**Kick-off: geared joint motor for small robots**

Our dealers sell to laboratories and small firms that build legged robots and light arms. These customers now assemble each joint from a separate motor, gearbox, position sensor and driver, and the result is too long and heavy for a leg. We need one planetary geared joint motor with everything in its case. Plan for 1,500 a year.

**Work**
- Hold 3.7 kg at 200 mm from the axis, in any attitude.
- Give 7.4 N m continuously at 41 rpm, drawing no more than 48 W at 24 V, and 20 N m for 3 s at standstill.
- Run on 12 to 48 V. Full speed is needed only from 24 V up.
- Reduction 36:1, which customers' controllers are already set for.
- Lost motion at the output no more than 20 arcmin.
- Dry rooms at 10 to 30 °C. The joint is bolted to an aluminium link with about 450 cm² of surface.

**Room and mass**
- Case diameter 55 mm, to suit existing leg shells.
- Overall length no more than 60 mm, screw heads included.
- No more than 350 g.

**What it must fit**
- The fixed link may bolt to either end of the case, with six M3 screws on a 47.5 mm circle. Links for the rear end have a 42 mm opening round the axis and otherwise lie flat on the case.
- The moving link takes six M3 screws and three 3 mm dowels on a 24 mm circle, and has an 8 mm centring spigot.
- One lead of six wires (supply, return, CAN pair, RS485 pair) leaves sideways at the rear and must not lift a link off its seat.

**Use and service**
- The host may home the joint against the link's stop after power-up. Its own contactor cuts the supply.
- Dealers must be able to change the electronics or the lead without opening the gears.

---

**1. What the links ask of the joint**

The payload weighs 3.7 × 9.81 = 36 N. At 200 mm that is 7.3 N m, just inside the continuous rating. "Any attitude" adds a second case: with the axis upright, the same 7.3 N m tilts the output and 36 N acts along the axis.

The rated output is 7.4 N m × 4.29 rad/s = 32 W. From 48 W, 16 W is left as heat. I assume that the gears pass 85%, so the motor must give 20 / (36 × 0.85) = 0.65 N m at standstill.

**2. Getting 36:1 into a 55 mm circle**

A single planetary stage with a 12-tooth sun would need a 420-tooth ring, which is 168 mm across even at module 0.4. Two stages of 6:1 fit. Each has a 12-tooth sun, three 24-tooth planets and a fixed 60-tooth ring.

- The first stage is module 0.4 and 4 mm wide.
- The second is module 0.6 and 7 mm wide, since it carries six times the torque. Each of its pins bears 20 / (3 × 0.0108) = 617 N.

**3. Wrapping the motor round the first stage**

An inner rotor in the same 49 mm circle would put its winding outside the air gap. With 6.5 mm for slots and back iron, the gap's radius falls from 21.5 to 18 mm and torque to (18 / 21.5)² = 70% for the same current loading. I choose an outer rotor with 28 magnets round a 24-slot stator.

The stator sits on a fixed, hollow hub that holds the first ring gear and the front rotor bearing. Setting these ahead of the winding would add about 10 mm to the joint's 51.2 mm and break the 60 mm limit.

I estimate 0.092 N m per ampere of peak phase current, to be measured. Standstill torque then needs 0.65 / 0.092 = 7.1 A; the driver allows 7.5 A.

The rotor runs in a 4 × 9 × 4 mm bearing in the hub and a 10 × 15 × 4 mm one in the rear plate. The magnets' middle lies only 1.5 mm ahead of the front bearing's middle, which helps to hold the 0.3 mm air gap.

**4. An output that bears tilt and has little play**

Two 30 × 37 × 4 mm ball bearings stand on either side of the output planets, 13.3 mm between centres. Tilt loads each with 7.3 / 0.0133 = 550 N. Side by side they would be 4 mm apart and bear 1,800 N each. A wave washer preloads them with 50 N, more than the payload's 36 N along the axis, so no shim is chosen at assembly.

The output pins are held at both ends, by the carrier and its back plate. Held at one end, a 4 mm pin would see 617 × 4.2 / 6.28 = 410 MPa and let its planet tilt. The first stage's pins bear about 170 N and stand in one steel carrier: 170 × 2.6 / 2.57 = 170 MPa.

Play on the output pins reaches the link undivided. Needle cages with 0.01 mm give 0.01 / 10.8 rad = 3 arcmin; plain bushes with 0.03 mm would give 10. In the first stage bushes will do, because their 14 arcmin are divided by six. I estimate 14 arcmin in all. Bushes in both stages would take that past 20.

**5. Taking 20 N m out through aluminium**

Case parts are 6061-T6. Every 10 cm³ made of steel instead would add 51 g, so the mass limit rules steel out.

- **Output ring gear.** It reacts 20 × 5/6 = 16.7 N m. It is pressed into the front housing 0.03 mm tight, but 60 K of warming frees 41 × 11e-6 × 60 = 0.027 mm. Three 2 mm pins along its edge therefore key it, at 16.7 / (3 × 0.0209) = 266 N each. They run on into the body and dowel the case halves.
- **Rear plate.** Seven lobes on its spigot sit in scallops of the body and take 120 N each when the link is on the rear. Four radial screws hold the plate in and bear the payload's tilt and pull.
- **Carriers.** The output carrier and back plate are 7075-T6; the first carrier, with its overhung pins, is 42CrMo4.

**6. Driver, sensor and leads at the rear**

The board lies behind the rear plate, under a 41 mm cover that passes the link's 42 mm opening. A magnetic sensor on its underside reads a magnet in the rotor's hub across 1 mm. The reading repeats every 10° of output, so the host homes the joint. An output sensor would avoid that, but the sun gears fill the axis, and the brief allows homing.

Closing the contactor on 48 V can ring the supply towards twice that, so a clamp and 100 V transistors are used. The transistors pass their heat to the cover through a soft pad.

The motor's leads climb a groove in the body, shielded from the rotor by a film guard. Two leads and two plug ways a phase carry the 7.5 A. The outer lead lies in a relief 1.2 mm deep, so its 1 mm wires stay 0.2 mm below the mounting face.

**7. Making 1,500 a year**

- Case parts, carriers and rotor disc: turned and milled. Castings would still need every bearing seat machined. Seats that must be concentric are finished in one set-up where the shape allows.
- Planets and suns: 16MnCr5, hobbed, case-hardened and ground. The hob needs a free run-out, so the sun shaft behind the teeth is only 4 mm thick.
- Ring gears: 42CrMo4, turned and broached right through.
- Laminations: stamped, 28 a joint. The yoke is turned from steel tube.
- Washer and shim: laser-cut. Lead guard: laser-cut film, curved hot. Pads and tray: die-cut.
- Bought: bearings, needle cages, bushes, pins, magnets, wave washers, screws, plugs, hot-surface labels and electronic parts.

**8. Assembly and service**

1. Lay the thrust washer in the hub and bond the first ring gear over it.
2. Bake, coat and wind the stator; bond it on the hub. Lay the leads, fit the guard and pot them.
3. Insert the greased first stage from the front.
4. Build the output stage in the front housing: pins, shim, ring gear, wave washer, carrier with front bearing, planets, back plate with rear bearing. Screw it to the body.
5. Build the rotor and lower it on a guide, against the magnets' pull.
6. Lay the rotor's wave washer on its rear bearing, drop the rear plate over the plugged leads and screw it in.
7. Fit the tray, board, plugs and labelled cover. Calibrate the sensor and run the joint in.

For service, two screws free the cover and four the board; the gears stay shut. A link on the rear face must come off first, because it covers the tongue that makes the cover fit one way only.

**9. Check against the brief**

| Target | Verdict |
|---|---|
| 3.7 kg at 200 mm, any attitude | Torque 7.3 of 7.4 N m. Tilt 7.3 N m against an estimated 7.5 in use: no margin, to be tested; if it falls short, the output needs larger bearings or more space between them |
| 7.4 N m at 41 rpm, 48 W | To be tested. 16 W / (0.045 m² × 10 W/m²K) = 36 K, so the case nears 66 °C in a 30 °C room |
| 20 N m for 3 s | Open: calculated at 7.1 A of the 7.5 A that the driver allows, too close for an estimated motor constant and gear loss. Both must be measured, and the driver's limit raised if they are worse |
| 12 to 48 V | To be tested; at 12 V an estimated 30 rpm free and 11 rpm at 7.4 N m; above 24 V the firmware caps the speed at 60 rpm. 20 N m on 12 V: missed by estimate, as windings of about 0.58 Ω a phase take 1.5 × 7.1² × 0.58 = 44 W and the controller's 3 A supply limit passes 36 W |
| 36:1 | Met, 6 × 6 |
| 20 arcmin | Estimated 14; to be tested |
| Diameter 55 mm | Met, 55 |
| Length 60 mm | Open: 51.2 with screw heads, but without the brake it needs |
| 350 g | Open: about 310 without the brake |
| Link patterns, opening, side lead | Met: six M3 on 47.5 mm at both ends; six M3 and three 3 mm dowel holes on 24 mm, round an 8 mm recess; 41 mm cover in the 42 mm opening; wires 0.2 mm below the face |
| Service without opening the gears | Met |

Weak spots I accept, except the last, which stays open:

- A link that tilts harder needs a second bearing on its far side.
- An inward push above 50 N shifts the output by up to 0.2 mm, until the rear bearing meets the body.
- In free air the joint holds only about 4.9 N m continuously, by estimate.
- The lead's exit is unsealed, which suits dry rooms only.
- The sensor is on the rotor and doesn't see the gears' play.
- At 66 °C bare metal burns a hand that rests on it. A hot-surface label on the cover warns of this, also through a rear link's opening. The manual requires an open mesh guard round joint and link wherever hands can reach them, since a closed cover would keep the heat in; the warming has to be tested with the guard on. The buyer must be asked whether its customers will fit one.

Two misses I don't accept. On 12 V the standstill torque falls short: the supply limit, the lead and its plug must carry more current. And there is no brake, so the link drops when power goes. The rotor needs a spring-applied one that holds more than 7.3 / 36 = 0.20 N m; how it fits into the 8.8 mm, 40 g and 48 W has to be worked out. The model that follows lacks it, and I won't release the joint until the brake is in and the 12 V shortfall is mended.

design.py (build123d, millimetres) builds the pieces and their assembly, and ends with product, the parts list, where each made piece names the folder of its shop programs. Its other words: bodies: what moves as one, the first standing still; joins: how the copies of a body hold; joints: a tree, each at 0 in the pose drawn; couples: gears, screws, belts and cables; cables: drawn only; order: each copy with the way it comes from, and how far; show: about six seconds of the product at work; stands: false if it is held, hung or bolted down; mounted: what a wall, door or bench holds; planet: wheels on a carrier; edge: stands at a table's edge; part_of: the larger machine; in_place: wound, tied or threaded where it sits; yearly: how many are made in a year; spec: the ratings, loads, sizes and flows of such a product; drives: what moves each axis; tools: tool points with their payload; tolerances: datums, sizes and fits that matter, by piece. Part 1 of 2:

FILE: design.py
"""Servo joint for small legged robots: 24-slot outrunner, two 6:1 planetary stages, encoder and driver in one case."""
import math

from build123d import *


# Pieces are built about the joint's axis z. Z_ sizes are stations on it, from the output face towards the cover.
# The lead leaves at -y. A contour lists (diameter, z) corners; a third number is the corner's chamfer.

# ---- Outside
CASE_D = 55
PLATE_D = 54
MOUNT_PCD, MOUNT_COUNT = 47.5, 6
COVER_D = 41
COVER_SCREW_X = 18
LABEL = (25, 0.1, 1.5)  # the hot-surface triangle on the cover: side, thickness, corner
RELIEF_W, RELIEF_FILLET = 15, 1
WIRE_D, WIRE_PITCH = 1, 1.5
AXIS_HEIGHT = CASE_D / 2
RECESS_W, RECESS_R, RECESS_CORNER, RECESS_SEAM = 14, 25.2, 3, 0.3  # opposite the lead; the cover's tongue fills it
COVER_H = 5.7
RELIEF_DEPTH = 1.2
TONGUE_T, TONGUE_SUNK = 2, 0.2
SCALLOP_W, SCALLOP_ARC = 4, 26  # the body's bright rim stops at the relief
SCALLOP_L = 7
BLIND_THREAD_L, BLIND_HOLE_L = 5, 5.8  # the M3 holes of rear plate and flange end short of rotor and planets

# ---- Walls, edges and fits
WALL = 1.2
LEAD_IN = 0.3
EDGE, FRONT_EDGE = 0.2, 0.5
GAP = 0.1  # between faces that must not meet
SLIP = 0.02  # off a spigot
PRESS = 0.03  # on a pressed ring or spline
PIN_PRESS, SMALL_PIN_PRESS = 0.02, 0.01  # in reamed holes of 4 and of 3
PIN_STEP = 0.5  # a pin stops where its reamed hole ends in a pilot hole this much smaller
NIP = 0.01  # a bearing's seats: this tight where its ring is pressed, this loose where it slides
BOND = 0.05  # glue line, on the diameter
LOBE_PLAY, LOBE_BLEND = 0.05, 1.6  # a lobed spigot or an ear in its seat
M2_CLEAR, M25_CLEAR = 2.2, 2.7
M25_SINK, M25_COUNTERBORE, HEAD_SUNK = 5.8, 5, 0.1

# ---- Ball bearings: bore, outside, width
# Aluminium journals are j5 and tighten as they warm: at 80 C they take 0.018 of the output bearings' 0.023 to 0.041 (C4).
# The rear output bearing's journal is a bonded slip fit instead: that bearing passes an inward thrust on to the body's shoulder.
# The output pair stands back to back, 13.3 apart and sprung: it bears a tilt of 7.5 N m in use and 12.5 N m at most,
# so a link that tilts harder is also borne on its far side.
OUTPUT_BEARING = (30, 37, 4)
BACK_JOURNAL_D = OUTPUT_BEARING[0] - SLIP
PILOT_BEARING = (3, 7, 3)
SHAFT_BEARING = (4, 9, 4)
HUB_BEARING = (10, 15, 4)
RACE = 0.28  # a ring's share of the bearing's section
ROTOR_WAVE, OUTPUT_WAVE = (12.9, 14.7, 0.2, 3), (33.4, 36.6, 0.4, 4)  # bore, outside, thickness, waves
WAVE_H = 0.6
BEARING_SHIM = (33.4, 39.7, 0.8)  # the output wave washer's seat, clamped under the ring gear
SHAFT_D = SHAFT_BEARING[0] + NIP / 2
ROTOR_BORE_FIT, SHAFT_FIT = "H6", "h5"  # the shaft is pressed in dry, and this press alone carries the motor's torque

# ---- Gears: each stage gives 1 + 60 / 12 = 6
SUN_TEETH, PLANET_TEETH, RING_TEETH, PLANETS = 12, 24, 60, 3
STAGE_RATIO = 1 + RING_TEETH / SUN_TEETH
PRESSURE_ANGLE = 20
SHIFT = 0.3  # plus on the suns, minus on planets and rings
RING_ADDENDUM = 0.7  # modules; shortened to clear the planets' roots
IN_MODULE, OUT_MODULE = 0.4, 0.6
IN_FACE, OUT_FACE = 4, 7
THINNING = {IN_MODULE: 0.015, OUT_MODULE: 0.01}  # off every tooth; with the planets' play on their pins, 14 arcmin at the output
IN_ORBIT, OUT_ORBIT = (m * (SUN_TEETH + PLANET_TEETH) / 2 for m in (IN_MODULE, OUT_MODULE))
IN_BUSH, BUSH_PLAY = (3, 4.5, 3), 0.03  # as fitted: it is sold oversize and takes its size from the planet; the play comes off the pin
NEEDLE_CAGE, NEEDLES, NEEDLE_PLAY = (4, 7, 7), 8, 0.01  # K 4 x 7 x 7, in a G6 bore
IN_PIN, OUT_PIN = (IN_BUSH[0] - BUSH_PLAY, 7.8), (NEEDLE_CAGE[0], 15.8)  # diameter, length
OUT_SHIM_T = 0.3
IN_RING_D, OUT_RING_D = 27, 41
IN_RING_W, OUT_RING_W = 5, 7.9
EAR_D, EAR_R, EAR_T = 4, 12.5, 1.2  # three ears key the bonded input ring
OUT_KEY = (2, 16)  # pins in the front housing: they lead the output ring into its press, key it, and dowel the body
KEY_OFFSET, KEY_ANGLE = 0.4, 10  # their centres, outside the ring
KEY_SOCKET_D, KEY_SOCKET_L, KEY_NOTCH_D = 2.05, 2.7, 3  # in the body, and through its spigot
THRUST_WASHER = (8, 26.8, 0.3)  # clamped under the input ring; the first stage floats 0.2 to 0.6 before it

# ---- Motor
STATOR_D, STATOR_BORE = 43, 30
SLOTS, POLES = 24, 28
SHEET_T, SHEETS = 0.35, 28
STACK = SHEET_T * SHEETS
TOOTH_W, SLOT_FLOOR, SLOT_MOUTH = 1.9, 16.2, 1.4
SHOE_ROOT, SHOE_TIP, SLOT_CORNER = 20.5, 20.95, 0.2
STATOR_KEY_D, STATOR_KEY_R = 3, 16  # round groove in the hub; its centre's radius
END_TURN, COIL_IN, COIL_OUT = 1.5, 16.4, 20.3
INSULATION_T = 0.15
AIR_GAP = 0.3
MAGNET_L, MAGNET_W, MAGNET_T = 10, 4, 1.5
YOKE_BORE = STATOR_D + 2 * (AIR_GAP + MAGNET_T)
YOKE_D, YOKE_L = 49, 11.8
COMB_H, COMB_SLOT = 0.8, 4.1  # fingers on the rotor disc that space the magnets
ROTOR_RIM_BORE, ROTOR_HUB_D, ROTOR_FILLET = 43.8, 9, 2
ROTOR_BACK_D = 40.8  # bevelled from here outward, to pass the plate screws' tips
ROTOR_FLANGE_D, ROTOR_FLANGE_T = 47.8, 0.5  # the yoke's stop
VENTS, VENT_D, VENT_PCD = 6, 9, 27
ENCODER_MAGNET = (6, 2.5)
ENCODER_GAP = 1

# ---- Stations
Z_FRONT = 0.6
Z_FRONT_BEARING = WALL
Z_OUT_WAVE = Z_FRONT_BEARING + OUTPUT_BEARING[2]
Z_SHIM = Z_OUT_WAVE + WAVE_H
Z_OUT_RING = Z_SHIM + BEARING_SHIM[2]
Z_CARRIER_FLOOR = 6.7
Z_OUT_PLANET = Z_CARRIER_FLOOR + OUT_SHIM_T + GAP
Z_REAR_BEARING = Z_OUT_RING + OUT_RING_W
Z_BODY_NOSE = Z_REAR_BEARING + GAP
Z_SPLIT = Z_BODY_NOSE + WALL
Z_BEARING_STOP = Z_REAR_BEARING + OUTPUT_BEARING[2]
Z_OUT_PIN = 1.1
Z_OUT_KEY = 2.3
Z_IN_CARRIER = 17.3
Z_RING_MOUTH = 19.3
Z_IN_RING = 20.7
Z_IN_PLANET = 21.5
Z_THRUST = Z_IN_RING + IN_RING_W
Z_HUB_FLOOR = Z_THRUST + THRUST_WASHER[2]
Z_SHAFT_BEARING = Z_HUB_FLOOR + WALL
Z_ROTOR_HUB = Z_SHAFT_BEARING + SHAFT_BEARING[2]
Z_LEAD_FLOOR = 19.1
Z_WALL = 20.6
Z_STACK = 22.8
Z_MAGNET = Z_STACK + (STACK - MAGNET_L) / 2
Z_ROTOR_RIM = Z_MAGNET + MAGNET_L - COMB_H
Z_YOKE = 22.2
Z_WEB = 34.7
Z_SPIGOT = 35.1
Z_HUB_BEARING = 36.3
Z_PLATE_INSIDE = 37.1
Z_RADIAL_SCREW = 37.2
Z_TRAY = 38.8
Z_PLATE_WEB = 39.8
Z_WAVE = Z_HUB_BEARING + HUB_BEARING[2]
Z_BODY_END = 41
Z_POCKET = 41.5
Z_REAR = 43
Z_RELIEF = Z_REAR - RELIEF_DEPTH
Z_TONGUE = Z_REAR - TONGUE_SUNK - TONGUE_T
Z_BEARING_CAP = Z_WAVE + WAVE_H + WALL
Z_BOARD = 43.7
Z_TOP = Z_REAR + COVER_H

# ---- Housings
BODY_BORE, PLATE_SEAT_D = 50.4, 50.5
LOBE_D, CLOCKING_LOBE = 5, 15  # the plate's spigot has a lobe round each M3 hole, and a seventh at this angle; they carry the torque
STATOR_SEAT_D = 32
HUB_HOLLOW = (12, 26.4)
CASE_SCREW_L, CASE_SCREW_SEAT = 16, 4
LIGHTENING_R, LIGHTENING_W, LIGHTENING_ARC = 24, 4.5, 20  # kidney pockets between the case screws
FRONT_THREAD_L, BODY_POCKET_DEPTH = 6, 2.3
RADIAL_SCREW_ANGLES, RADIAL_SCREW_L = (30, 150, 210, 330), 6
LEAD_WAY_W, LEAD_WAY_FROM, LEAD_WAY_CORNER = 15, 19.3, 2.6
LEAD_WAY_R = CASE_D / 2 - WALL
GUARD_T, GUARD_ARC, GUARD_L, GUARD_NOTCH = 0.25, 359, 14.3, (34, 1)  # the notch: degrees, height
PLATE_HOLLOW, MAGNET_WINDOW_D = (18, 42), 12.5
PLATE_POCKET_D, BEARING_CAP_D, BOSS_D, PAD_D, POCKET_CORNER = 38, 17.6, 5, 5.6, 2.1
POCKET_FLAT_Y = -17.6  # the pockets of plate and cover end just behind the lead's plug
WINDOW, WINDOW_Y = (17, 3.6), 16.4  # passes the motor plug
NECK_W, RIM_SLOT_Y = 11, 22  # the leads' way from the window to the body's groove
TRAY = (13.6, 7.8, 0.5)
COVER_BORE = COVER_D - 2 * WALL
COVER_BOSS_D, COVER_NOTCH, COVER_FLATS = 5.2, (10, 1.5), (POCKET_FLAT_Y, 18.5)
LEAD_PAD, LEAD_PAD_Y = (9.6, 2, 2), -18.85
PAD_CORNER = 0.8

# ---- Carriers
FLANGE_PCD, FLANGE_HOLES, FLANGE_DOWEL, FLANGE_PILOT = 24, 6, (3, 3.5), (8, 1.3)
FLANGE_DOWEL_DRILL = (2.85, 4.1)
POST_D, POST_BORE, PLANET_ROOM_D = 29.4, 14, 16
POST_SCREW_R, POST_THREAD_L, POST_HOLE_L = 10.5, 6.2, 7.3
BACK_WEB, BACK_LIP, BACK_RECESS_D, BACK_BORE = 2.5, 0.5, 27.6, 9.6
IN_CARRIER_D, IN_CARRIER_T = 21, 4  # its pins are pressed down flush, onto the press's anvil, and are gripped over 3.6
SPLINE_MINOR, SPLINE_MAJOR, SPLINE_L = 6.8, 7.8, 3.5
SUN_SHAFT_END = 38.4

# ---- Driver
BOARD_D, BOARD_T, BOARD_FLATS = COVER_BORE - 1, 1.2, (-17, 14.2)
BOARD_SCREW_R, BOARD_SCREW_ANGLES = 16, (40, 140, 220, 320)
FET, FET_PITCH, FET_Y = (3.3, 3.3, 1), 4.2, 2.2
ENCODER_CHIP = (3, 3, 0.8)
THERMAL_PAD = (25, 3.6, 2)
SOCKET_WALL, PLUG_GRIP = 0.2, 0.8
LEAD_SOCKET, LEAD_MOUTH_Y = (12.75, 6.1, 2, 4.5), -16.4  # width, depth, height, how far the plug goes in
MOTOR_SOCKET, MOTOR_MOUTH_Y, MOTOR_PITCH = (15.95, 7.6, 2, 4.5), 13.4, 2
SENSOR_SOCKET, SENSOR_MOUTH, SENSOR_PITCH = (3.8, 2.7, 1.75, 2), (14.1, 5.2), 0.8
Z_ENCODER_MAGNET = Z_BOARD - ENCODER_CHIP[2] - ENCODER_GAP - ENCODER_MAGNET[1]
MOTOR_WIRE_D, SENSOR_WIRE_D = 0.9, 0.4  # AWG 24 and AWG 32
THERMISTOR, THERMISTOR_R, THERMISTOR_COIL = (2.4, 2.6, 0.6), 18.6, 6

LOW = (Align.CENTER, Align.CENTER, Align.MIN)


def polar(radius, degrees):
    return radius * math.cos(math.radians(degrees)), radius * math.sin(math.radians(degrees))


def inner_shoulder(bearing):
    """The largest shoulder that touches only a bearing's inner ring."""
    return round(bearing[0] + RACE * (bearing[1] - bearing[0]), 1)


def outer_shoulder(bearing):
    """The smallest opening that touches only a bearing's outer ring."""
    return round(bearing[1] - RACE * (bearing[1] - bearing[0]), 1)


def tip_diameter(module, teeth, shift):
    return module * (teeth + 2 + 2 * shift)


def ring_bore(module):
    return module * (RING_TEETH - 2 * (SHIFT + RING_ADDENDUM))


# ---- Contours of the round pieces
FRONT_HOUSING = [
    (OUTPUT_BEARING[1] + NIP, Z_FRONT, LEAD_IN), (CASE_D, Z_FRONT, FRONT_EDGE), (CASE_D, Z_SPLIT, EDGE),
    (OUT_RING_D, Z_SPLIT, LEAD_IN), (OUT_RING_D, Z_SHIM), (OUTPUT_BEARING[1] + NIP, Z_SHIM)]
BODY = [
    (OUTPUT_BEARING[1] + NIP, Z_BODY_NOSE, LEAD_IN), (OUT_RING_D - SLIP, Z_BODY_NOSE, LEAD_IN), (OUT_RING_D - SLIP, Z_SPLIT),
    (CASE_D, Z_SPLIT, EDGE), (CASE_D, Z_BODY_END, EDGE), (PLATE_SEAT_D, Z_BODY_END, LEAD_IN),
    (PLATE_SEAT_D, Z_SPIGOT - GAP), (BODY_BORE, Z_SPIGOT - GAP), (BODY_BORE, Z_WALL),
    (STATOR_SEAT_D, Z_WALL), (STATOR_SEAT_D, Z_STACK), (STATOR_BORE - BOND, Z_STACK), (STATOR_BORE - BOND, Z_STACK + STACK, LEAD_IN),
    (HUB_HOLLOW[1], Z_STACK + STACK), (HUB_HOLLOW[1], Z_SHAFT_BEARING), (HUB_HOLLOW[0], Z_SHAFT_BEARING), (HUB_HOLLOW[0], Z_ROTOR_HUB),
    (SHAFT_BEARING[1] + NIP, Z_ROTOR_HUB, LEAD_IN), (SHAFT_BEARING[1] + NIP, Z_SHAFT_BEARING), (outer_shoulder(SHAFT_BEARING), Z_SHAFT_BEARING),
    (outer_shoulder(SHAFT_BEARING), Z_HUB_FLOOR), (IN_RING_D, Z_HUB_FLOOR), (IN_RING_D, Z_RING_MOUTH, LEAD_IN),
    (outer_shoulder(OUTPUT_BEARING), Z_RING_MOUTH), (outer_shoulder(OUTPUT_BEARING), Z_BEARING_STOP + GAP), (OUTPUT_BEARING[1] + NIP, Z_BEARING_STOP + GAP)]
OVER_LOBES, OVER_EARS, OVER_TONGUE = MOUNT_PCD + LOBE_D + 0.5, 2 * EAR_R + EAR_D + 0.5, 2 * RECESS_R  # collars that these are milled from
REAR_PLATE = [
    (HUB_BEARING[1] + NIP, Z_PLATE_INSIDE, LEAD_IN), (PLATE_HOLLOW[1], Z_PLATE_INSIDE), (PLATE_HOLLOW[1] + 2 * (Z_PLATE_INSIDE - Z_SPIGOT), Z_SPIGOT),
    (OVER_LOBES, Z_SPIGOT), (OVER_LOBES, Z_BODY_END), (PLATE_D, Z_BODY_END), (PLATE_D, Z_REAR, EDGE),
    (COVER_BORE - GAP, Z_REAR), (COVER_BORE - GAP, Z_BOARD, LEAD_IN), (MAGNET_WINDOW_D, Z_BOARD), (MAGNET_WINDOW_D, Z_WAVE + WAVE_H),
    (HUB_BEARING[1] + NIP, Z_WAVE + WAVE_H)]
COVER = [(0, Z_TONGUE), (OVER_TONGUE, Z_TONGUE), (OVER_TONGUE, Z_TONGUE + TONGUE_T), (COVER_D, Z_TONGUE + TONGUE_T), (COVER_D, Z_TOP, EDGE), (0, Z_TOP)]
OUTPUT_CARRIER = [
    (0, FLANGE_PILOT[1]), (FLANGE_PILOT[0], FLANGE_PILOT[1]), (FLANGE_PILOT[0], 0, LEAD_IN), (inner_shoulder(OUTPUT_BEARING), 0, LEAD_IN),
    (inner_shoulder(OUTPUT_BEARING), Z_FRONT_BEARING), (OUTPUT_BEARING[0], Z_FRONT_BEARING), (OUTPUT_BEARING[0], Z_OUT_WAVE), (POST_D, Z_SHIM),
    (POST_D, Z_REAR_BEARING), (POST_BORE, Z_REAR_BEARING), (POST_BORE, Z_CARRIER_FLOOR),
    (PILOT_BEARING[1] - NIP, Z_CARRIER_FLOOR, LEAD_IN), (PILOT_BEARING[1] - NIP, Z_CARRIER_FLOOR - PILOT_BEARING[2]),
    (outer_shoulder(PILOT_BEARING), Z_CARRIER_FLOOR - PILOT_BEARING[2]), (outer_shoulder(PILOT_BEARING), FLANGE_PILOT[1] + WALL), (0, FLANGE_PILOT[1] + WALL)]
BACK_PLATE = [
    (BACK_BORE, Z_REAR_BEARING, LEAD_IN), (BACK_JOURNAL_D, Z_REAR_BEARING, LEAD_IN), (BACK_JOURNAL_D, Z_BEARING_STOP),
    (inner_shoulder(OUTPUT_BEARING), Z_BEARING_STOP), (inner_shoulder(OUTPUT_BEARING), Z_BEARING_STOP + BACK_LIP), (BACK_RECESS_D, Z_BEARING_STOP + BACK_LIP),
    (BACK_RECESS_D, Z_REAR_BEARING + BACK_WEB), (BACK_BORE, Z_REAR_BEARING + BACK_WEB)]
ROTOR_DISC = [
    (SHAFT_BEARING[0] - PIN_PRESS, Z_ROTOR_HUB, EDGE), (inner_shoulder(SHAFT_BEARING), Z_ROTOR_HUB), (inner_shoulder(SHAFT_BEARING), Z_ROTOR_RIM),
    (ROTOR_HUB_D, Z_ROTOR_RIM), (ROTOR_HUB_D, Z_WEB), (ROTOR_RIM_BORE, Z_WEB), (ROTOR_RIM_BORE, Z_ROTOR_RIM),
    (YOKE_BORE + PRESS, Z_ROTOR_RIM, LEAD_IN), (YOKE_BORE + PRESS, Z_YOKE + YOKE_L), (ROTOR_FLANGE_D, Z_YOKE + YOKE_L),
    (ROTOR_FLANGE_D, Z_YOKE + YOKE_L + ROTOR_FLANGE_T), (YOKE_BORE - 1, Z_YOKE + YOKE_L + ROTOR_FLANGE_T), (ROTOR_BACK_D, Z_WEB + WALL),
    (inner_shoulder(HUB_BEARING), Z_WEB + WALL), (inner_shoulder(HUB_BEARING), Z_HUB_BEARING), (HUB_BEARING[0], Z_HUB_BEARING),
    (HUB_BEARING[0], Z_ENCODER_MAGNET + ENCODER_MAGNET[1], LEAD_IN), (ENCODER_MAGNET[0] + BOND, Z_ENCODER_MAGNET + ENCODER_MAGNET[1], LEAD_IN),
    (ENCODER_MAGNET[0] + BOND, Z_ENCODER_MAGNET), (SHAFT_BEARING[0] - PIN_PRESS, Z_ENCODER_MAGNET)]
IN_SUN_D, OUT_SUN_D = (tip_diameter(m, SUN_TEETH, SHIFT) for m in (IN_MODULE, OUT_MODULE))
UNDERCUT = (0.2, 1)  # relief beside a ground shoulder: depth, width
SUN_SHAFT = [
    (0, Z_IN_PLANET), (IN_SUN_D, Z_IN_PLANET, LEAD_IN), (IN_SUN_D, Z_SHAFT_BEARING, EDGE),
    (SHAFT_BEARING[0] - 2 * UNDERCUT[0], Z_SHAFT_BEARING), (SHAFT_BEARING[0] - 2 * UNDERCUT[0], Z_SHAFT_BEARING + UNDERCUT[1]),
    (SHAFT_D, Z_SHAFT_BEARING + UNDERCUT[1]), (SHAFT_D, SUN_SHAFT_END, LEAD_IN), (0, SUN_SHAFT_END)]
OUTPUT_SUN = [
    (0, Z_CARRIER_FLOOR - PILOT_BEARING[2]), (PILOT_BEARING[0] - SLIP, Z_CARRIER_FLOOR - PILOT_BEARING[2], LEAD_IN),
    (PILOT_BEARING[0] - SLIP, Z_CARRIER_FLOOR), (inner_shoulder(PILOT_BEARING), Z_CARRIER_FLOOR), (inner_shoulder(PILOT_BEARING), Z_OUT_PLANET),
    (OUT_SUN_D, Z_OUT_PLANET, LEAD_IN), (OUT_SUN_D, Z_IN_CARRIER), (SPLINE_MAJOR + PRESS, Z_IN_CARRIER),
    (SPLINE_MAJOR + PRESS, Z_IN_CARRIER + SPLINE_L, EDGE), (0, Z_IN_CARRIER + SPLINE_L)]


def tube(bore, outside, length, inside_edge=LEAD_IN, outside_edge=LEAD_IN):
    """The contour of a plain ring that stands on z = 0."""
    return [(bore, 0, inside_edge), (outside, 0, outside_edge), (outside, length, outside_edge), (bore, length, inside_edge)]


YOKE = tube(YOKE_BORE, YOKE_D, YOKE_L, LEAD_IN, EDGE)
INPUT_PLANET = tube(IN_BUSH[1], tip_diameter(IN_MODULE, PLANET_TEETH, -SHIFT), IN_FACE, EDGE, EDGE)
OUTPUT_PLANET = tube(NEEDLE_CAGE[1] + NEEDLE_PLAY, tip_diameter(OUT_MODULE, PLANET_TEETH, -SHIFT), OUT_FACE)
INPUT_CARRIER = tube(SPLINE_MINOR - BOND, IN_CARRIER_D, IN_CARRIER_T, EDGE, EDGE)
INPUT_RING = [
    (ring_bore(IN_MODULE), 0, EDGE), (OVER_EARS, 0), (OVER_EARS, EAR_T), (IN_RING_D - BOND, EAR_T),
    (IN_RING_D - BOND, IN_RING_W, LEAD_IN), (ring_bore(IN_MODULE), IN_RING_W, EDGE)]
OUTPUT_RING = tube(ring_bore(OUT_MODULE), OUT_RING_D + PRESS, OUT_RING_W)


# ---- Sketches
def corners(contour):
    """A contour's (radius, z) points, with its chamfers cut."""
    points = [Vector(d / 2, z) for d, z, *_ in contour]
    out = []
    for k, (here, corner) in enumerate(zip(points, contour)):
        chamfered = len(corner) > 2 and corner[2]
        out += [here + (other - here).normalized() * corner[2] for other in (points[k - 1], points[(k + 1) % len(points)])] if chamfered else [here]
    return [(p.X, p.Y) for p in out]


def half_section(contour):
    with BuildSketch(Plane.XZ) as section:
        with BuildLine():
            Polyline(corners(contour), close=True)
        make_face()
    return section.sketch


def flank(module, teeth, shift, thinning, r0, r1):
    """(radius, degrees from the tooth's middle) along an involute."""
    alpha = math.radians(PRESSURE_ANGLE)
    base = module * teeth / 2 * math.cos(alpha)
    at_base = (math.pi / 2 + 2 * shift * math.tan(alpha) - thinning / module) / teeth + math.tan(alpha) - alpha
    first, last = (math.sqrt(max((r / base) ** 2 - 1, 0)) for r in (r0, r1))
    rolls = [math.sqrt(first ** 2 + (last ** 2 - first ** 2) * (k / 5) ** 1.5) for k in range(6)]
    return [(base * math.hypot(1, roll), math.degrees(at_base - roll + math.atan(roll))) for roll in rolls]


def tooth_gaps(module, teeth, shift):
    """What the hob takes out of a wheel. A tooth stands on +x."""
    root, outside = module * (teeth / 2 - 1.25 + shift), module * (teeth / 2 + 1.1 + shift)
    side = [(r, 180 / teeth - a) for r, a in flank(module, teeth, shift, THINNING[module], 0, outside)]
    left, right = ([polar(r, way * a) for r, a in side] for way in (1, -1))
    with BuildSketch() as gap:
        with BuildLine():
            Spline(left)
            Spline(right)
            ThreePointArc(left[0], (root, 0), right[0])
            ThreePointArc(left[-1], (outside, 0), right[-1])
        make_face()
    with BuildSketch() as gaps:
        with PolarLocations(0, teeth, 180 / teeth):
            add(gap.sketch)
    return gaps.sketch


def broached(module, teeth, shift, thinning, minor, major, first):
    """The hole of an inner gear or spline, with a tooth space at the angle first."""
    side = flank(module, teeth, shift, thinning, minor / 2, major / 2)
    with BuildSketch() as hole:
        with BuildLine():
            for k in range(teeth):
                middle, pitch = first + k * 360 / teeth, 360 / teeth
                rising, falling = ([polar(r, middle + way * a) for r, a in side] for way in (-1, 1))
                Spline(rising)
                ThreePointArc(rising[-1], polar(major / 2, middle), falling[-1])
                Spline(falling)
                ThreePointArc(falling[0], polar(minor / 2, middle + pitch / 2), polar(minor / 2, middle + pitch - side[0][1]))
        make_face()
    return hole.sketch


def ring_teeth(module):
    return broached(module, RING_TEETH, -SHIFT, -THINNING[module], ring_bore(module) - 0.02, module * (RING_TEETH + 2.5 - 2 * SHIFT), 180 / RING_TEETH)


def sun_spline():
    return broached(OUT_MODULE, SUN_TEETH, SHIFT, 0, SPLINE_MINOR, SPLINE_MAJOR, 0)


def lightening_pocket():
    with BuildSketch() as pocket:
        with BuildLine(mode=Mode.PRIVATE):
            arc = CenterArc((0, 0), LIGHTENING_R, -LIGHTENING_ARC / 2, LIGHTENING_ARC)
        SlotArc(arc, LIGHTENING_W)
    return pocket.sketch


def lead_groove():
    """The motor leads' way across the middle wall and up the body's bore."""
    with BuildSketch() as groove:
        Circle(LEAD_WAY_R)
        add(beyond(LEAD_WAY_FROM, LEAD_WAY_W), mode=Mode.INTERSECT)
        fillet(groove.vertices(), LEAD_WAY_CORNER)
    return groove.sketch


def keyed(diameter, lobe_d, lobe_r, angles):
    """A round spigot or seat with lobes blended into it."""
    with BuildSketch() as outline:
        Circle(diameter / 2)
        with Locations([Rot(0, 0, a) * Pos(lobe_r, 0) for a in angles]):
            Circle(lobe_d / 2)
        fillet(outline.vertices().filter_by(lambda v: math.hypot(v.X, v.Y) < diameter / 2 + GAP), LOBE_BLEND)
    return outline.sketch


def plate_spigot():
    return keyed(PLATE_SEAT_D - LOBE_PLAY, LOBE_D, MOUNT_PCD / 2, LOBE_ANGLES)


def plate_seat():
    return keyed(PLATE_SEAT_D, LOBE_D + LOBE_PLAY, MOUNT_PCD / 2, LOBE_ANGLES)


def ring_ears():
    return keyed(IN_RING_D - BOND, EAR_D, EAR_R, PLANET_ANGLES)


def ear_seat():
    return keyed(IN_RING_D, EAR_D + LOBE_PLAY, EAR_R, PLANET_ANGLES)


def board_bosses():
    """Four bosses carry the board; their outer ends pilot the cover."""
    with BuildSketch() as bosses:
        for angle in BOARD_SCREW_ANGLES:
            with Locations(polar(BOARD_SCREW_R + BOSS_D / 2, angle)):
                SlotCenterToCenter(BOSS_D, BOSS_D, rotation=angle)
    return bosses.sketch


def beyond(y, width=CASE_D):
    """A strip from the line y away from the axis."""
    with BuildSketch() as strip:
        with Locations((0, y)):
            Rectangle(width, CASE_D / 2, align=(Align.CENTER, Align.MIN if y > 0 else Align.MAX))
    return strip.sketch


def lobed(diameter, lobe_d, corner, *less):
    """A disc that leaves room round both cover screws."""
    with BuildSketch() as outline:
        Circle(diameter / 2)
        with Locations((COVER_SCREW_X + lobe_d / 2, 0), (-COVER_SCREW_X - lobe_d / 2, 0)):
            SlotCenterToCenter(lobe_d, lobe_d, mode=Mode.SUBTRACT)
        for sketch in less:
            add(sketch, mode=Mode.SUBTRACT)
    return offset(offset(outline.sketch, -corner), corner)  # the cutter's radius in every corner


def plate_pocket():
    with BuildSketch() as pocket:
        add(lobed(PLATE_POCKET_D, PAD_D, POCKET_CORNER, board_bosses(), beyond(POCKET_FLAT_Y)))
        Circle(BEARING_CAP_D / 2, mode=Mode.SUBTRACT)
    return pocket.sketch


def plate_hollow():
    """The rear plate's inner side; it stays solid round the motor leads' way."""
    with BuildSketch() as hollow:
        add(lobed(PLATE_HOLLOW[1], PAD_D, POCKET_CORNER, beyond(WINDOW_Y - WINDOW[1] / 2 - WALL - GAP, WINDOW[0] + 2 * WALL)))
        Circle(PLATE_HOLLOW[0] / 2, mode=Mode.SUBTRACT)
    return hollow.sketch


def cover_pocket():
    """Its wall is thicker over the lead, to back the pad and to keep the lead's plug in, and again at the tongue."""
    return lobed(COVER_BORE, COVER_BOSS_D, POCKET_CORNER, *(beyond(y) for y in COVER_FLATS))


def cover_notch():
    with BuildSketch() as notch:
        with Locations((0, -COVER_BORE / 2)):
            Rectangle(COVER_NOTCH[0], COVER_D / 5)
    return notch.sketch


def plate_recess():
    """The motor leads lie in it, between their tray and the cover's tongue."""
    with BuildSketch() as recess:
        Circle(RECESS_R)
        add(beyond(WINDOW_Y - WINDOW[1] / 2, RECESS_W), mode=Mode.INTERSECT)
        fillet(recess.vertices(), RECESS_CORNER)
    return recess.sketch


def cover_tongue():
    with BuildSketch() as tongue:
        add(offset(plate_recess(), -RECESS_SEAM, mode=Mode.PRIVATE))
        add(beyond(COVER_FLATS[1]), mode=Mode.INTERSECT)
    return tongue.sketch


def lead_window():
    with BuildSketch() as window:
        with Locations((0, WINDOW_Y)):
            SlotOverall(*WINDOW)
    return window.sketch


def lead_passage():
    """From the window out through the spigot, so that the plate drops straight over the motor's plugged leads."""
    with BuildSketch() as passage:
        add(lead_window())
        with Locations((0, WINDOW_Y)):
            Rectangle(NECK_W, RECESS_R - WINDOW_Y, align=(Align.CENTER, Align.MIN))
        with Locations((0, RIM_SLOT_Y)):
            RectangleRounded(LEAD_WAY_W, CASE_D / 2 - RIM_SLOT_Y, LOBE_BLEND, align=(Align.CENTER, Align.MIN))
    return passage.sketch


def board_outline():
    with BuildSketch() as outline:
        add(lobed(BOARD_D, COVER_BOSS_D + 1, POCKET_CORNER - 0.5))
        with Locations((0, BOARD_FLATS[0])):
            Rectangle(BOARD_D, BOARD_FLATS[1] - BOARD_FLATS[0], align=(Align.CENTER, Align.MIN), mode=Mode.INTERSECT)
    return outline.sketch


def slot_corners():
    """One stator slot about +x, from its floor out through its mouth."""
    half_pitch = 180 / SLOTS
    beside_tooth = lambda along: tuple(Vector(along, -TOOTH_W / 2).rotate(Axis.Z, half_pitch))[:2]
    upper = [beside_tooth(SLOT_FLOOR), beside_tooth(SHOE_ROOT), (SHOE_TIP, SLOT_MOUTH / 2), (STATOR_D / 2 + 0.5, SLOT_MOUTH / 2)]
    return [(x, -y) for x, y in upper] + upper[::-1]


def stator_slot():
    with BuildSketch() as slot:
        Polygon(*slot_corners(), align=None)
        fillet(slot.vertices().filter_by(lambda v: v.X < STATOR_D / 2), SLOT_CORNER)
    return slot.sketch


def stator_bore():
    with BuildSketch() as bore:
        Circle(STATOR_BORE / 2)
        with Locations((0, -STATOR_KEY_R)):
            Circle(STATOR_KEY_D / 2 - 0.05, mode=Mode.SUBTRACT)
    return bore.sketch


PLANET_ANGLES = [k * 360 / PLANETS for k in range(PLANETS)]
POST_ANGLES = [a + 180 / PLANETS for a in PLANET_ANGLES]
MOUNT_ANGLES = [k * 360 / MOUNT_COUNT for k in range(MOUNT_COUNT)]
LOBE_ANGLES = [*MOUNT_ANGLES, CLOCKING_LOBE]
MOUNT_HOLES = [polar(MOUNT_PCD / 2, a) for a in MOUNT_ANGLES]
FRONT_HOLES = [polar(MOUNT_PCD / 2, (k + 0.5) * 360 / MOUNT_COUNT) for k in range(MOUNT_COUNT)]
FLANGE_THREADS = [polar(FLANGE_PCD / 2, (k + 0.5) * 360 / FLANGE_HOLES) for k in range(FLANGE_HOLES)]
FLANGE_DOWELS = [polar(FLANGE_PCD / 2, a) for a in POST_ANGLES]
POST_SCREWS = [polar(POST_SCREW_R, a) for a in POST_ANGLES]
IN_PINS, OUT_PINS = ([polar(orbit, a) for a in PLANET_ANGLES] for orbit in (IN_ORBIT, OUT_ORBIT))
OUT_KEYS = [polar(OUT_RING_D / 2 + KEY_OFFSET, a + KEY_ANGLE) for a in PLANET_ANGLES]
BOARD_SCREWS = [polar(BOARD_SCREW_R, a) for a in BOARD_SCREW_ANGLES]
COVER_SCREWS = [(-COVER_SCREW_X, 0), (COVER_SCREW_X, 0)]
FETS = [((k - 2.5) * FET_PITCH, FET_Y) for k in range(6)]
Z_KEY_PILOT = Z_OUT_KEY - 0.6


def radial(angle, radius):
    """A place on the case's wall, with z pointing outward."""
    return Location(Plane((*polar(radius, angle), Z_RADIAL_SCREW), x_dir=(0, 0, 1), z_dir=(*polar(1, angle), 0)))


def at(z, places):
    return [(x, y, z) for x, y in places]


def from_front(z, places):
    """Places for holes that go in towards the cover."""
    return [Location(place, (180, 0, 0)) for place in at(z, places)]


# ---- Case
def make_cover():
    with BuildPart() as cover:
        revolve(half_section(COVER), Axis.Z)
        with BuildSketch(Plane.XY.offset(Z_TONGUE)):
            Circle(CASE_D / 2)
            add(cover_tongue(), mode=Mode.SUBTRACT)
        extrude(amount=Z_REAR - Z_TONGUE, mode=Mode.SUBTRACT)  # leaves the tongue, which also lets the cover go on one way only
        with BuildSketch(Plane.XY.offset(Z_REAR)):
            add(cover_pocket())
        extrude(amount=COVER_H - WALL, mode=Mode.SUBTRACT)  # room for the driver
        with BuildSketch(Plane.XY.offset(Z_REAR)):
            add(cover_notch())
        extrude(amount=COVER_NOTCH[1], mode=Mode.SUBTRACT)  # over the lead
        with Locations(at(Z_TOP, COVER_SCREWS)):
            Hole(M25_CLEAR / 2)
    return cover.part


def make_rear_plate():
    with BuildPart() as plate:
        revolve(half_section(REAR_PLATE), Axis.Z)
        with BuildSketch(Plane.XY.offset(Z_SPIGOT)):
            Circle(CASE_D / 2)
            add(plate_spigot(), mode=Mode.SUBTRACT)
        extrude(amount=Z_BODY_END - Z_SPIGOT, mode=Mode.SUBTRACT)
        chamfer(plate.faces().sort_by(Axis.Z)[0].outer_wire().edges(), LEAD_IN)
        with BuildSketch(Plane.XY.offset(Z_REAR)):
            Circle(COVER_D / 2)
            add(board_bosses(), mode=Mode.SUBTRACT)
        extrude(amount=Z_BOARD - Z_REAR, mode=Mode.SUBTRACT)
        with BuildSketch(Plane.XY.offset(Z_POCKET)):
            add(plate_pocket())
        extrude(amount=Z_REAR - Z_POCKET, mode=Mode.SUBTRACT)
        with BuildSketch(Plane.XZ.offset(BEARING_CAP_D / 2 + 1)):
            with Locations((0, Z_RELIEF)):
                RectangleRounded(RELIEF_W, COVER_H, RELIEF_FILLET, align=(Align.CENTER, Align.MIN))
        extrude(amount=PLATE_D / 2, mode=Mode.SUBTRACT)  # the lead's relief
        with Locations((0, 0, Z_BEARING_CAP)):
            Cylinder(BEARING_CAP_D / 2 + 1, Z_BOARD - Z_BEARING_CAP, align=LOW, mode=Mode.SUBTRACT)
        with BuildSketch(Plane.XY.offset(Z_TRAY)):
            add(plate_recess())
            add(lead_window())
        extrude(amount=Z_REAR - Z_TRAY, mode=Mode.SUBTRACT)
        with BuildSketch(Plane.XY.offset(Z_SPIGOT)):
            add(plate_hollow())
        extrude(amount=Z_PLATE_WEB - Z_SPIGOT, mode=Mode.SUBTRACT)
        with BuildSketch(Plane.XY.offset(Z_SPIGOT)):
            add(lead_passage())
        extrude(amount=Z_BODY_END - Z_SPIGOT, mode=Mode.SUBTRACT)
        with Locations(at(Z_REAR, MOUNT_HOLES)):
            Hole(3 / 2, BLIND_THREAD_L)  # M3
            Hole(2.5 / 2, BLIND_HOLE_L)
        with Locations(at(Z_REAR, COVER_SCREWS)):
            Hole(2.5 / 2)  # M2.5
        with Locations(at(Z_BOARD, BOARD_SCREWS)):
            Hole(2 / 2)  # M2
        with Locations([radial(a, PLATE_SEAT_D / 2) for a in RADIAL_SCREW_ANGLES]):
            Hole(2.5 / 2, RADIAL_SCREW_L)  # M2.5
    return plate.part


def make_body():
    with BuildPart() as body:
        revolve(half_section(BODY), Axis.Z)
        with BuildSketch(Plane.XY.offset(Z_BODY_END)):
            add(plate_seat())
        extrude(amount=Z_SPIGOT - GAP - Z_BODY_END, mode=Mode.SUBTRACT)  # scallops for the plate's lobes
        with BuildSketch(Plane.XY.offset(Z_LEAD_FLOOR)):
            add(lead_groove())
        extrude(amount=Z_BODY_END - Z_LEAD_FLOOR, mode=Mode.SUBTRACT)
        with BuildSketch(Plane.XY.offset(Z_BODY_END)):
            with BuildLine(mode=Mode.PRIVATE):
                arc = CenterArc((0, 0), (PLATE_D + SCALLOP_W) / 2, 270 - SCALLOP_ARC / 2, SCALLOP_ARC)
            SlotArc(arc, SCALLOP_W)
        extrude(amount=-SCALLOP_L, mode=Mode.SUBTRACT)
        with Locations((0, -STATOR_KEY_R, Z_STACK)):
            Cylinder(STATOR_KEY_D / 2, STACK, align=LOW, mode=Mode.SUBTRACT)
        with BuildSketch(Plane.XY.offset(Z_SPLIT)):
            with PolarLocations(0, MOUNT_COUNT, 180 / MOUNT_COUNT):
                add(lightening_pocket())
        extrude(amount=BODY_POCKET_DEPTH, mode=Mode.SUBTRACT)
        with BuildSketch(Plane.XY.offset(Z_RING_MOUTH)):
            add(ear_seat())
        extrude(amount=Z_IN_RING + EAR_T + GAP - Z_RING_MOUTH, mode=Mode.SUBTRACT)
        with Locations(at(Z_BODY_NOSE, OUT_KEYS)):
            Cylinder(KEY_NOTCH_D / 2, Z_SPLIT - Z_BODY_NOSE, align=LOW, mode=Mode.SUBTRACT)
        with Locations(from_front(Z_SPLIT, OUT_KEYS)):
            CounterSinkHole(KEY_SOCKET_D / 2, KEY_SOCKET_D / 2 + LEAD_IN, KEY_SOCKET_L, 118)
        with Locations(at(Z_SPLIT, MOUNT_HOLES)):
            Cylinder(2.5 / 2, Z_WALL - Z_SPLIT, align=LOW, mode=Mode.SUBTRACT)  # M2.5
        with Locations([radial(a, CASE_D / 2) for a in RADIAL_SCREW_ANGLES]):
            CounterSinkHole(M25_CLEAR / 2, M25_SINK / 2, 4, 90)
    return body.part


def make_front_housing():
    with BuildPart() as housing:
        revolve(half_section(FRONT_HOUSING), Axis.Z)
        with BuildSketch(Plane.XY.offset(Z_SPLIT)):
            with PolarLocations(0, MOUNT_COUNT, 180 / MOUNT_COUNT):
                add(lightening_pocket())
        extrude(amount=Z_FRONT + FRONT_THREAD_L - Z_SPLIT, mode=Mode.SUBTRACT)
        with Locations(at(Z_SPLIT, OUT_KEYS)):
            CounterSinkHole(OUT_KEY[0] / 2, OUT_KEY[0] / 2 + LEAD_IN, Z_SPLIT - Z_OUT_KEY, 90)
            Hole((OUT_KEY[0] - PIN_STEP) / 2, Z_SPLIT - Z_KEY_PILOT)
        with Locations(from_front(Z_FRONT, MOUNT_HOLES)):
            CounterBoreHole(M25_CLEAR / 2, M25_COUNTERBORE / 2, CASE_SCREW_SEAT)
        with Locations(at(Z_FRONT, FRONT_HOLES)):
            Cylinder(3 / 2, FRONT_THREAD_L, align=LOW, mode=Mode.SUBTRACT)  # M3
    return housing.part


# ---- Reducer
def make_output_carrier():  # its flange retains the front output bearing
    with BuildPart() as carrier:
        revolve(half_section(OUTPUT_CARRIER), Axis.Z)
        with Locations(at(Z_CARRIER_FLOOR, OUT_PINS)):
            Cylinder(PLANET_ROOM_D / 2, Z_REAR_BEARING, align=LOW, mode=Mode.SUBTRACT)  # leaves three posts
            CounterSinkHole((OUT_PIN[0] - PIN_PRESS) / 2, OUT_PIN[0] / 2 + LEAD_IN, Z_CARRIER_FLOOR - Z_OUT_PIN, 90)
            Hole((OUT_PIN[0] - PIN_STEP) / 2)
        with Locations(from_front(0, FLANGE_THREADS)):
            Hole(3 / 2, BLIND_THREAD_L)  # M3
            Hole(2.5 / 2, BLIND_HOLE_L)
        with Locations(from_front(0, FLANGE_DOWELS)):
            CounterSinkHole(FLANGE_DOWEL[0] / 2, FLANGE_DOWEL[0] / 2 + LEAD_IN, FLANGE_DOWEL[1], 90)
            Hole(FLANGE_DOWEL_DRILL[0] / 2, FLANGE_DOWEL_DRILL[1])
        with Locations(at(Z_REAR_BEARING, POST_SCREWS)):
            Hole(2.5 / 2, POST_THREAD_L)  # M2.5
            Hole(2.05 / 2, POST_HOLE_L)
    return carrier.part


def make_back_plate():  # carries the pins' rear ends; the rear output bearing is bonded on it, against its lip
    with BuildPart() as plate:
        revolve(half_section(BACK_PLATE), Axis.Z)
        with Locations(from_front(Z_REAR_BEARING, OUT_PINS)):
            CounterSinkHole((OUT_PIN[0] + SLIP) / 2, OUT_PIN[0] / 2 + LEAD_IN, BACK_WEB, 90)
        with Locations(at(Z_REAR_BEARING + BACK_WEB, POST_SCREWS)):
            CounterSinkHole(M25_CLEAR / 2, M25_SINK / 2, BACK_WEB, 90)
    return plate.part


def make_input_carrier():
    with BuildPart() as carrier:
        revolve(half_section(INPUT_CARRIER), Axis.Z)
        extrude(sun_spline(), amount=IN_CARRIER_T, mode=Mode.SUBTRACT)
        with Locations(at(IN_CARRIER_T, IN_PINS)):
            CounterSinkHole((IN_PIN[0] - SMALL_PIN_PRESS) / 2, IN_PIN[0] / 2 + EDGE, counter_sink_angle=90)
    return carrier.part


def hobbed(contour, module, teeth, shift):
    with BuildPart() as wheel:
        revolve(half_section(contour), Axis.Z)
        extrude(tooth_gaps(module, teeth, shift), amount=Z_TOP, both=True, mode=Mode.SUBTRACT)
    return wheel.part


def make_sun_shaft():
    return hobbed(SUN_SHAFT, IN_MODULE, SUN_TEETH, SHIFT)


def make_output_sun():  # its teeth, turned down, are the spline in the first carrier
    return hobbed(OUTPUT_SUN, OUT_MODULE, SUN_TEETH, SHIFT)


def make_input_planet():
    return hobbed(INPUT_PLANET, IN_MODULE, PLANET_TEETH, -SHIFT)


def make_output_planet():
    return hobbed(OUTPUT_PLANET, OUT_MODULE, PLANET_TEETH, -SHIFT)


def make_input_ring():
    with BuildPart() as ring:
        revolve(half_section(INPUT_RING), Axis.Z)
        extrude(ring_teeth(IN_MODULE), amount=Z_TOP, both=True, mode=Mode.SUBTRACT)
        with BuildSketch():
            Circle(OVER_EARS)
            add(ring_ears(), mode=Mode.SUBTRACT)
        extrude(amount=EAR_T, mode=Mode.SUBTRACT)
    return ring.part


def make_output_ring():
    with BuildPart() as ring:
        revolve(half_section(OUTPUT_RING), Axis.Z)
        extrude(ring_teeth(OUT_MODULE), amount=Z_TOP, both=True, mode=Mode.SUBTRACT)
        with Locations(at(OUT_RING_W, OUT_KEYS)):
            Hole((OUT_KEY[0] + BOND) / 2)  # grooves that slide along the pins
    return ring.part


# ---- Motor
def make_lamination():
    slot = stator_slot()
    with BuildPart() as sheet:
        with BuildSketch():
            Circle(STATOR_D / 2)
            add(stator_bore(), mode=Mode.SUBTRACT)
            with PolarLocations(0, SLOTS, 180 / SLOTS):
                add(slot, mode=Mode.SUBTRACT)
        extrude(amount=SHEET_T)
    return sheet.part


def make_insulation():  # lines the slots and covers both ends of the teeth
    slot = stator_slot()
    lined = offset(slot, -INSULATION_T)
    with BuildPart() as coat:
        with BuildSketch():
            Circle(SHOE_TIP)
            Circle(STATOR_SEAT_D / 2 + BOND, mode=Mode.SUBTRACT)
            with PolarLocations(0, SLOTS, 180 / SLOTS):
                add(lined, mode=Mode.SUBTRACT)
        extrude(amount=STACK / 2 + INSULATION_T, both=True)
        with BuildSketch():
            Circle(STATOR_D / 2)
            with PolarLocations(0, SLOTS, 180 / SLOTS):
                add(slot, mode=Mode.SUBTRACT)
        extrude(amount=STACK / 2, both=True, mode=Mode.SUBTRACT)
    return coat.part


def make_coil():  # 18 turns round the tooth on +x; the teeth are wound AabBCcaABbcC twice round, in star
    with BuildPart() as coil:
        for x in (COIL_IN, COIL_OUT):
            with BuildSketch(Plane.YZ.offset(x)):
                RectangleRounded(2 * x * math.tan(math.pi / SLOTS) - 0.15, STACK + 2 * END_TURN, 1.2)
        loft()
        with Locations((COIL_IN, 0, 0)):
            Box(STATOR_D, TOOTH_W + 2 * INSULATION_T + BOND, STACK + 2 * INSULATION_T + BOND, mode=Mode.SUBTRACT)
    return coil.part


def make_rotor_disc():
    with BuildPart() as disc:
        revolve(half_section(ROTOR_DISC), Axis.Z)
        fillet(disc.edges().filter_by(GeomType.CIRCLE).filter_by_position(Axis.Z, Z_WEB - 0.01, Z_WEB + 0.01), ROTOR_FILLET)
        with Locations((0, 0, Z_ROTOR_RIM)):
            with PolarLocations(ROTOR_RIM_BORE / 2, POLES):
                Box(4 * MAGNET_T, COMB_SLOT, COMB_H, align=LOW, mode=Mode.SUBTRACT)
        with Locations((0, 0, Z_WEB + WALL)):
            with PolarLocations(VENT_PCD / 2, VENTS):
                Hole(VENT_D / 2)
    return disc.part


def turned(contour):
    with BuildPart() as piece:
        revolve(half_section(contour), Axis.Z)
    return piece.part


def make_bearing_shim():
    return turned(tube(*BEARING_SHIM, 0, 0))


def make_thrust_washer():
    return turned(tube(*THRUST_WASHER, 0, 0))


def make_rotor_yoke():
    return turned(YOKE)


def make_magnet():
    with BuildPart() as magnet:
        with BuildSketch():
            Circle(YOKE_BORE / 2 - BOND / 2)
            Circle(YOKE_BORE / 2 - MAGNET_T, mode=Mode.SUBTRACT)
            Rectangle(YOKE_D, MAGNET_W, align=(Align.MIN, Align.CENTER), mode=Mode.INTERSECT)
        extrude(amount=MAGNET_L)
    return magnet.part


def make_lead_guard():  # lines the whole bore between middle wall and plate; the leads pass under its notch, 0.6 before the rotor's lip
    bore = BODY_BORE - 2 * GUARD_T
    notch = half_section(tube(bore - 1, BODY_BORE + 1, GUARD_NOTCH[1], 0, 0)).rotate(Axis.Z, (GUARD_ARC - GUARD_NOTCH[0]) / 2)
    with BuildPart() as guard:
        revolve(half_section(tube(bore, BODY_BORE, GUARD_L, 0, 0)), Axis.Z, GUARD_ARC)
        revolve(notch, Axis.Z, GUARD_NOTCH[0], mode=Mode.SUBTRACT)
    return guard.part


# ---- Driver
def make_driver_board():
    with BuildPart() as board:
        extrude(board_outline(), amount=BOARD_T)
        with Locations(at(BOARD_T, BOARD_SCREWS)):
            Hole(M2_CLEAR / 2)
    return board.part


def block(size):
    with BuildPart() as piece:
        Box(*size, align=LOW)
    return piece.part


def die_cut(size):
    with BuildPart() as pad:
        with BuildSketch():
            RectangleRounded(*size[:2], PAD_CORNER)
        extrude(amount=size[2])
    return pad.part


def make_thermal_pad():  # as cut; the cover squeezes it by a fifth
    return die_cut(THERMAL_PAD)


def make_lead_pad():  # as cut; it holds the lead down on the relief's floor, dented 0.3 by the wires
    return die_cut(LEAD_PAD)


def make_lead_tray():  # shuts the plate's passage under the motor leads, so that their slack can't reach the rotor
    return die_cut(TRAY)

def make_socket(size):
    """A low side-entry header. Its mouth lies on y = 0 and faces +y; the plug's barbs catch in its side windows."""
    width, depth, height, reach = size
    with BuildPart() as socket:
        Box(width, depth, height, align=(Align.CENTER, Align.MAX, Align.MIN))
        with Locations((0, 0, height / 2)):
            Box(width - 1.2, 2 * reach, height - 2 * SOCKET_WALL, mode=Mode.SUBTRACT)
        with Locations((0, -reach / 2, height / 2)):
            Box(width, reach / 3, 1, mode=Mode.SUBTRACT)
        with Locations((width / 6, 0, height)):
            Box(1, 2 * reach, 1, mode=Mode.SUBTRACT)  # keyway
    return socket.part


def make_plug(size):
    width, _, height, reach = size
    half, catch, ramp = width / 2 - 0.62, -reach / 3 - 0.02, 0.05 - 2 * reach / 3
    side = [(half, PLUG_GRIP), (half, catch), (half + 0.35, catch), (half, ramp), (half, LEAD_IN - reach), (half - LEAD_IN, -reach)]
    with BuildPart() as plug:
        with Locations((0, PLUG_GRIP, height / 2)):
            Box(2 * half - 2 * LEAD_IN, PLUG_GRIP + reach, height - 2 * SOCKET_WALL - 0.04, align=(Align.CENTER, Align.MAX, Align.CENTER))
        with BuildSketch(Plane.XY.offset(height / 2)):
            Polygon(*side[::-1], *[(-x, y) for x, y in side], align=None)
        extrude(amount=0.45, both=True)
        with Locations((width / 6, PLUG_GRIP, height)):
            Box(0.9, PLUG_GRIP + reach, 1, align=(Align.CENTER, Align.MAX, Align.MAX))  # key
    return plug.part


# ---- Standard parts
def bearing_sizes(bearing):
    bore, outside, _ = bearing
    return (bore + outside) / 4, (outside - bore) / 4 * 0.55  # radius of the balls' circle, and of a ball


def make_inner_ring(bearing):
    pitch, ball = bearing_sizes(bearing)
    with BuildPart() as ring:
        revolve(half_section(tube(bearing[0], inner_shoulder(bearing), bearing[2], EDGE, 0)), Axis.Z)
        with Locations((0, 0, bearing[2] / 2)):
            Torus(pitch, ball + 0.01, mode=Mode.SUBTRACT)
    return ring.part


def make_outer_ring(bearing):  # with its balls and both shields or seals as one piece
    pitch, ball = bearing_sizes(bearing)
    shield = turned(tube(inner_shoulder(bearing) + 0.2, outer_shoulder(bearing) + 0.2, 0.2, 0, 0))
    with BuildPart() as ring:
        revolve(half_section(tube(outer_shoulder(bearing), bearing[1], bearing[2], 0, EDGE)), Axis.Z)
        with Locations((0, 0, 0.2), (0, 0, bearing[2] - 0.4)):
            add(shield)
        with Locations((0, 0, bearing[2] / 2)):
            with PolarLocations(pitch, int(1.4 * pitch / ball)):
                Sphere(ball, rotation=(0, 0, 90))
    return ring.part


def make_pin(size):
    d, length = size
    return turned([(0, 0), (d, 0, EDGE), (d, length, EDGE), (0, length)])


def make_needle_cage():  # with its needles as one piece
    bore, outside, width = NEEDLE_CAGE
    needle = (outside - bore) / 2
    with BuildPart() as cage:
        revolve(half_section(tube(bore + 0.6, outside - 0.6, width - 2 * EDGE, 0, 0)), Axis.Z)
        with Locations((0, 0, width / 2 - EDGE)):
            with PolarLocations((outside + NEEDLE_PLAY - needle) / 2, NEEDLES):
                Cylinder(needle / 2, width - 2)
    return cage.part


def make_shim(bore, outside, thickness):  # DIN 988
    return turned(tube(bore + 0.05, outside, thickness, 0, 0))


def make_wave_washer(size):  # at its working height
    *diameters, thickness, waves = size
    rise = (WAVE_H - thickness) / 2
    rims = [Edge.make_spline([(*polar(d / 2, a), rise * (1 + math.cos(math.radians(waves * a)))) for a in range(0, 360, 5)], periodic=True) for d in diameters]
    with BuildPart() as washer:
        extrude(Face.make_surface_from_curves(*rims), amount=thickness, dir=(0, 0, 1))
    return washer.part


def make_warning_label():  # ISO 7010 W017; its black print, three waves over a bar, is drawn as openings
    side, thickness, corner = LABEL
    middle = [(0.6 * math.sin(k * math.pi / 4), 0.875 * k - 2.5) for k in range(9)]
    wave = [(x + 0.6, y) for x, y in middle] + [(x - 0.6, y) for x, y in middle[::-1]]
    with BuildPart() as label:
        with BuildSketch() as outline:
            Polygon(*[polar(side / math.sqrt(3), a) for a in (90, 210, 330)], align=None)
            fillet(outline.vertices(), corner)
            with Locations((-3.2, 0), (0, 0), (3.2, 0)):
                Polygon(*wave, align=None, mode=Mode.SUBTRACT)
            with Locations((0, -4.5)):
                Rectangle(11, 1.4, mode=Mode.SUBTRACT)
        extrude(amount=thickness)
    return label.part


def socket_screw(contour, key, depth):
    with BuildPart() as screw:
        revolve(half_section(contour), Axis.Z)
        with BuildSketch(Plane.XY.offset(contour[-1][1])):
            RegularPolygon(key / 2, 6, major_radius=False)
        extrude(amount=-depth, mode=Mode.SUBTRACT)
    return screw.part


def make_cap_screw(d, length):  # ISO 4762
    head, key = {2: (3.8, 1.5), 2.5: (4.5, 2)}[d]
    return socket_screw([(0, -length), (d, -length, 0.12 * d), (d, 0), (head, 0), (head, d, d / 10), (0, d)], key, 0.55 * d)


def make_countersunk_screw(d, length):  # ISO 10642
    return socket_screw([(0, -length), (d, -length, d / 10), (d, -0.62 * d), (2.24 * d, 0), (0, 0)], 0.6 * d, 0.4 * d)


if __name__ == "__main__":
    joint = Location((0, 0, AXIS_HEIGHT), (90, 0, 0))  # the cover faces -y and the lead hangs down
    station = lambda z, turn=0: joint * Location((0, 0, z), (0, 0, turn))
    placed = lambda z, places, tilt=0: [joint * Location(p, (tilt, 0, 0)) for p in at(z, places)]
    in_planets, out_planets = ([p * Rot(0, 0, 180 / PLANET_TEETH) for p in placed(z, pins)] for z, pins in ((Z_IN_PLANET, IN_PINS), (Z_OUT_PLANET, OUT_PINS)))
    z_board_top = Z_BOARD + BOARD_T
    lead_mouth = joint * Location((0, LEAD_MOUTH_Y, Z_BOARD), (180, 0, 0))
    motor_mouth = joint * Pos(0, MOTOR_MOUTH_Y, z_board_top)
    sensor_mouth = joint * Location((*SENSOR_MOUTH, z_board_top), (0, 0, 90))

    lamination, coil, magnet, mosfet = make_lamination(), make_coil(), make_magnet(), block(FET)
    input_planet, output_planet = make_input_planet(), make_output_planet()
    input_pin, output_pin, output_key = (make_pin(size) for size in (IN_PIN, OUT_PIN, OUT_KEY))
    input_bush, needle_cage, output_shim = turned(tube(*IN_BUSH, 0.1, EDGE)), make_needle_cage(), make_shim(OUT_PIN[0], 2 * OUT_PIN[0], OUT_SHIM_T)
    output_inner, output_outer = make_inner_ring(OUTPUT_BEARING), make_outer_ring(OUTPUT_BEARING)
    cover_screw, case_screw, board_screw = make_cap_screw(2.5, 10), make_cap_screw(2.5, CASE_SCREW_L), make_cap_screw(2, 5)
    plate_screw, post_screw = make_countersunk_screw(2.5, RADIAL_SCREW_L), make_countersunk_screw(2.5, 8)

    assembly = Compound(children=[
        joint * make_body(),  # Body-1
        joint * make_front_housing(),  # Front housing-1
        joint * make_rear_plate(),  # Rear plate-1
        joint * make_cover(),  # Cover-1
        *[p * Rot(0, 0, turn) * cover_screw for p, turn in zip(placed(Z_TOP, COVER_SCREWS), (30, 50))],  # Cover screw
        *[p * case_screw for p in placed(Z_FRONT + CASE_SCREW_SEAT, MOUNT_HOLES, 180)],  # Case screw
        *[joint * radial(a, CASE_D / 2 - HEAD_SUNK) * plate_screw for a in RADIAL_SCREW_ANGLES],  # Plate screw
        station(Z_OUT_RING) * make_output_ring(),  # Output ring gear-1
        *[p * output_key for p in placed(Z_OUT_KEY, OUT_KEYS)],  # Output ring pin
        station(Z_IN_RING) * make_input_ring(),  # Input ring gear-1
        *[station(z) * output_outer for z in (Z_FRONT_BEARING, Z_REAR_BEARING)],  # Output bearing outer ring
        *[station(z) * output_inner for z in (Z_FRONT_BEARING, Z_REAR_BEARING)],  # Output bearing inner ring
        station(Z_OUT_WAVE) * make_wave_washer(OUTPUT_WAVE),  # Output wave washer-1
        station(Z_SHIM) * make_bearing_shim(),  # Bearing shim-1
        joint * make_output_carrier(),  # Output carrier-1
        joint * make_back_plate(),  # Carrier back plate-1
        *[p * post_screw for p in placed(Z_REAR_BEARING + BACK_WEB - HEAD_SUNK, POST_SCREWS)],  # Carrier screw
        *[p * output_pin for p in placed(Z_OUT_PIN, OUT_PINS)],  # Output planet pin
        *[p * output_planet for p in out_planets],  # Output planet
        *[p * Pos(0, 0, EDGE) * needle_cage for p in out_planets],  # Needle cage
        *[p * output_shim for z in (Z_CARRIER_FLOOR, Z_REAR_BEARING - OUT_SHIM_T) for p in placed(z, OUT_PINS)],  # Output shim
        station(Z_CARRIER_FLOOR - PILOT_BEARING[2]) * make_outer_ring(PILOT_BEARING),  # Pilot bearing outer ring-1
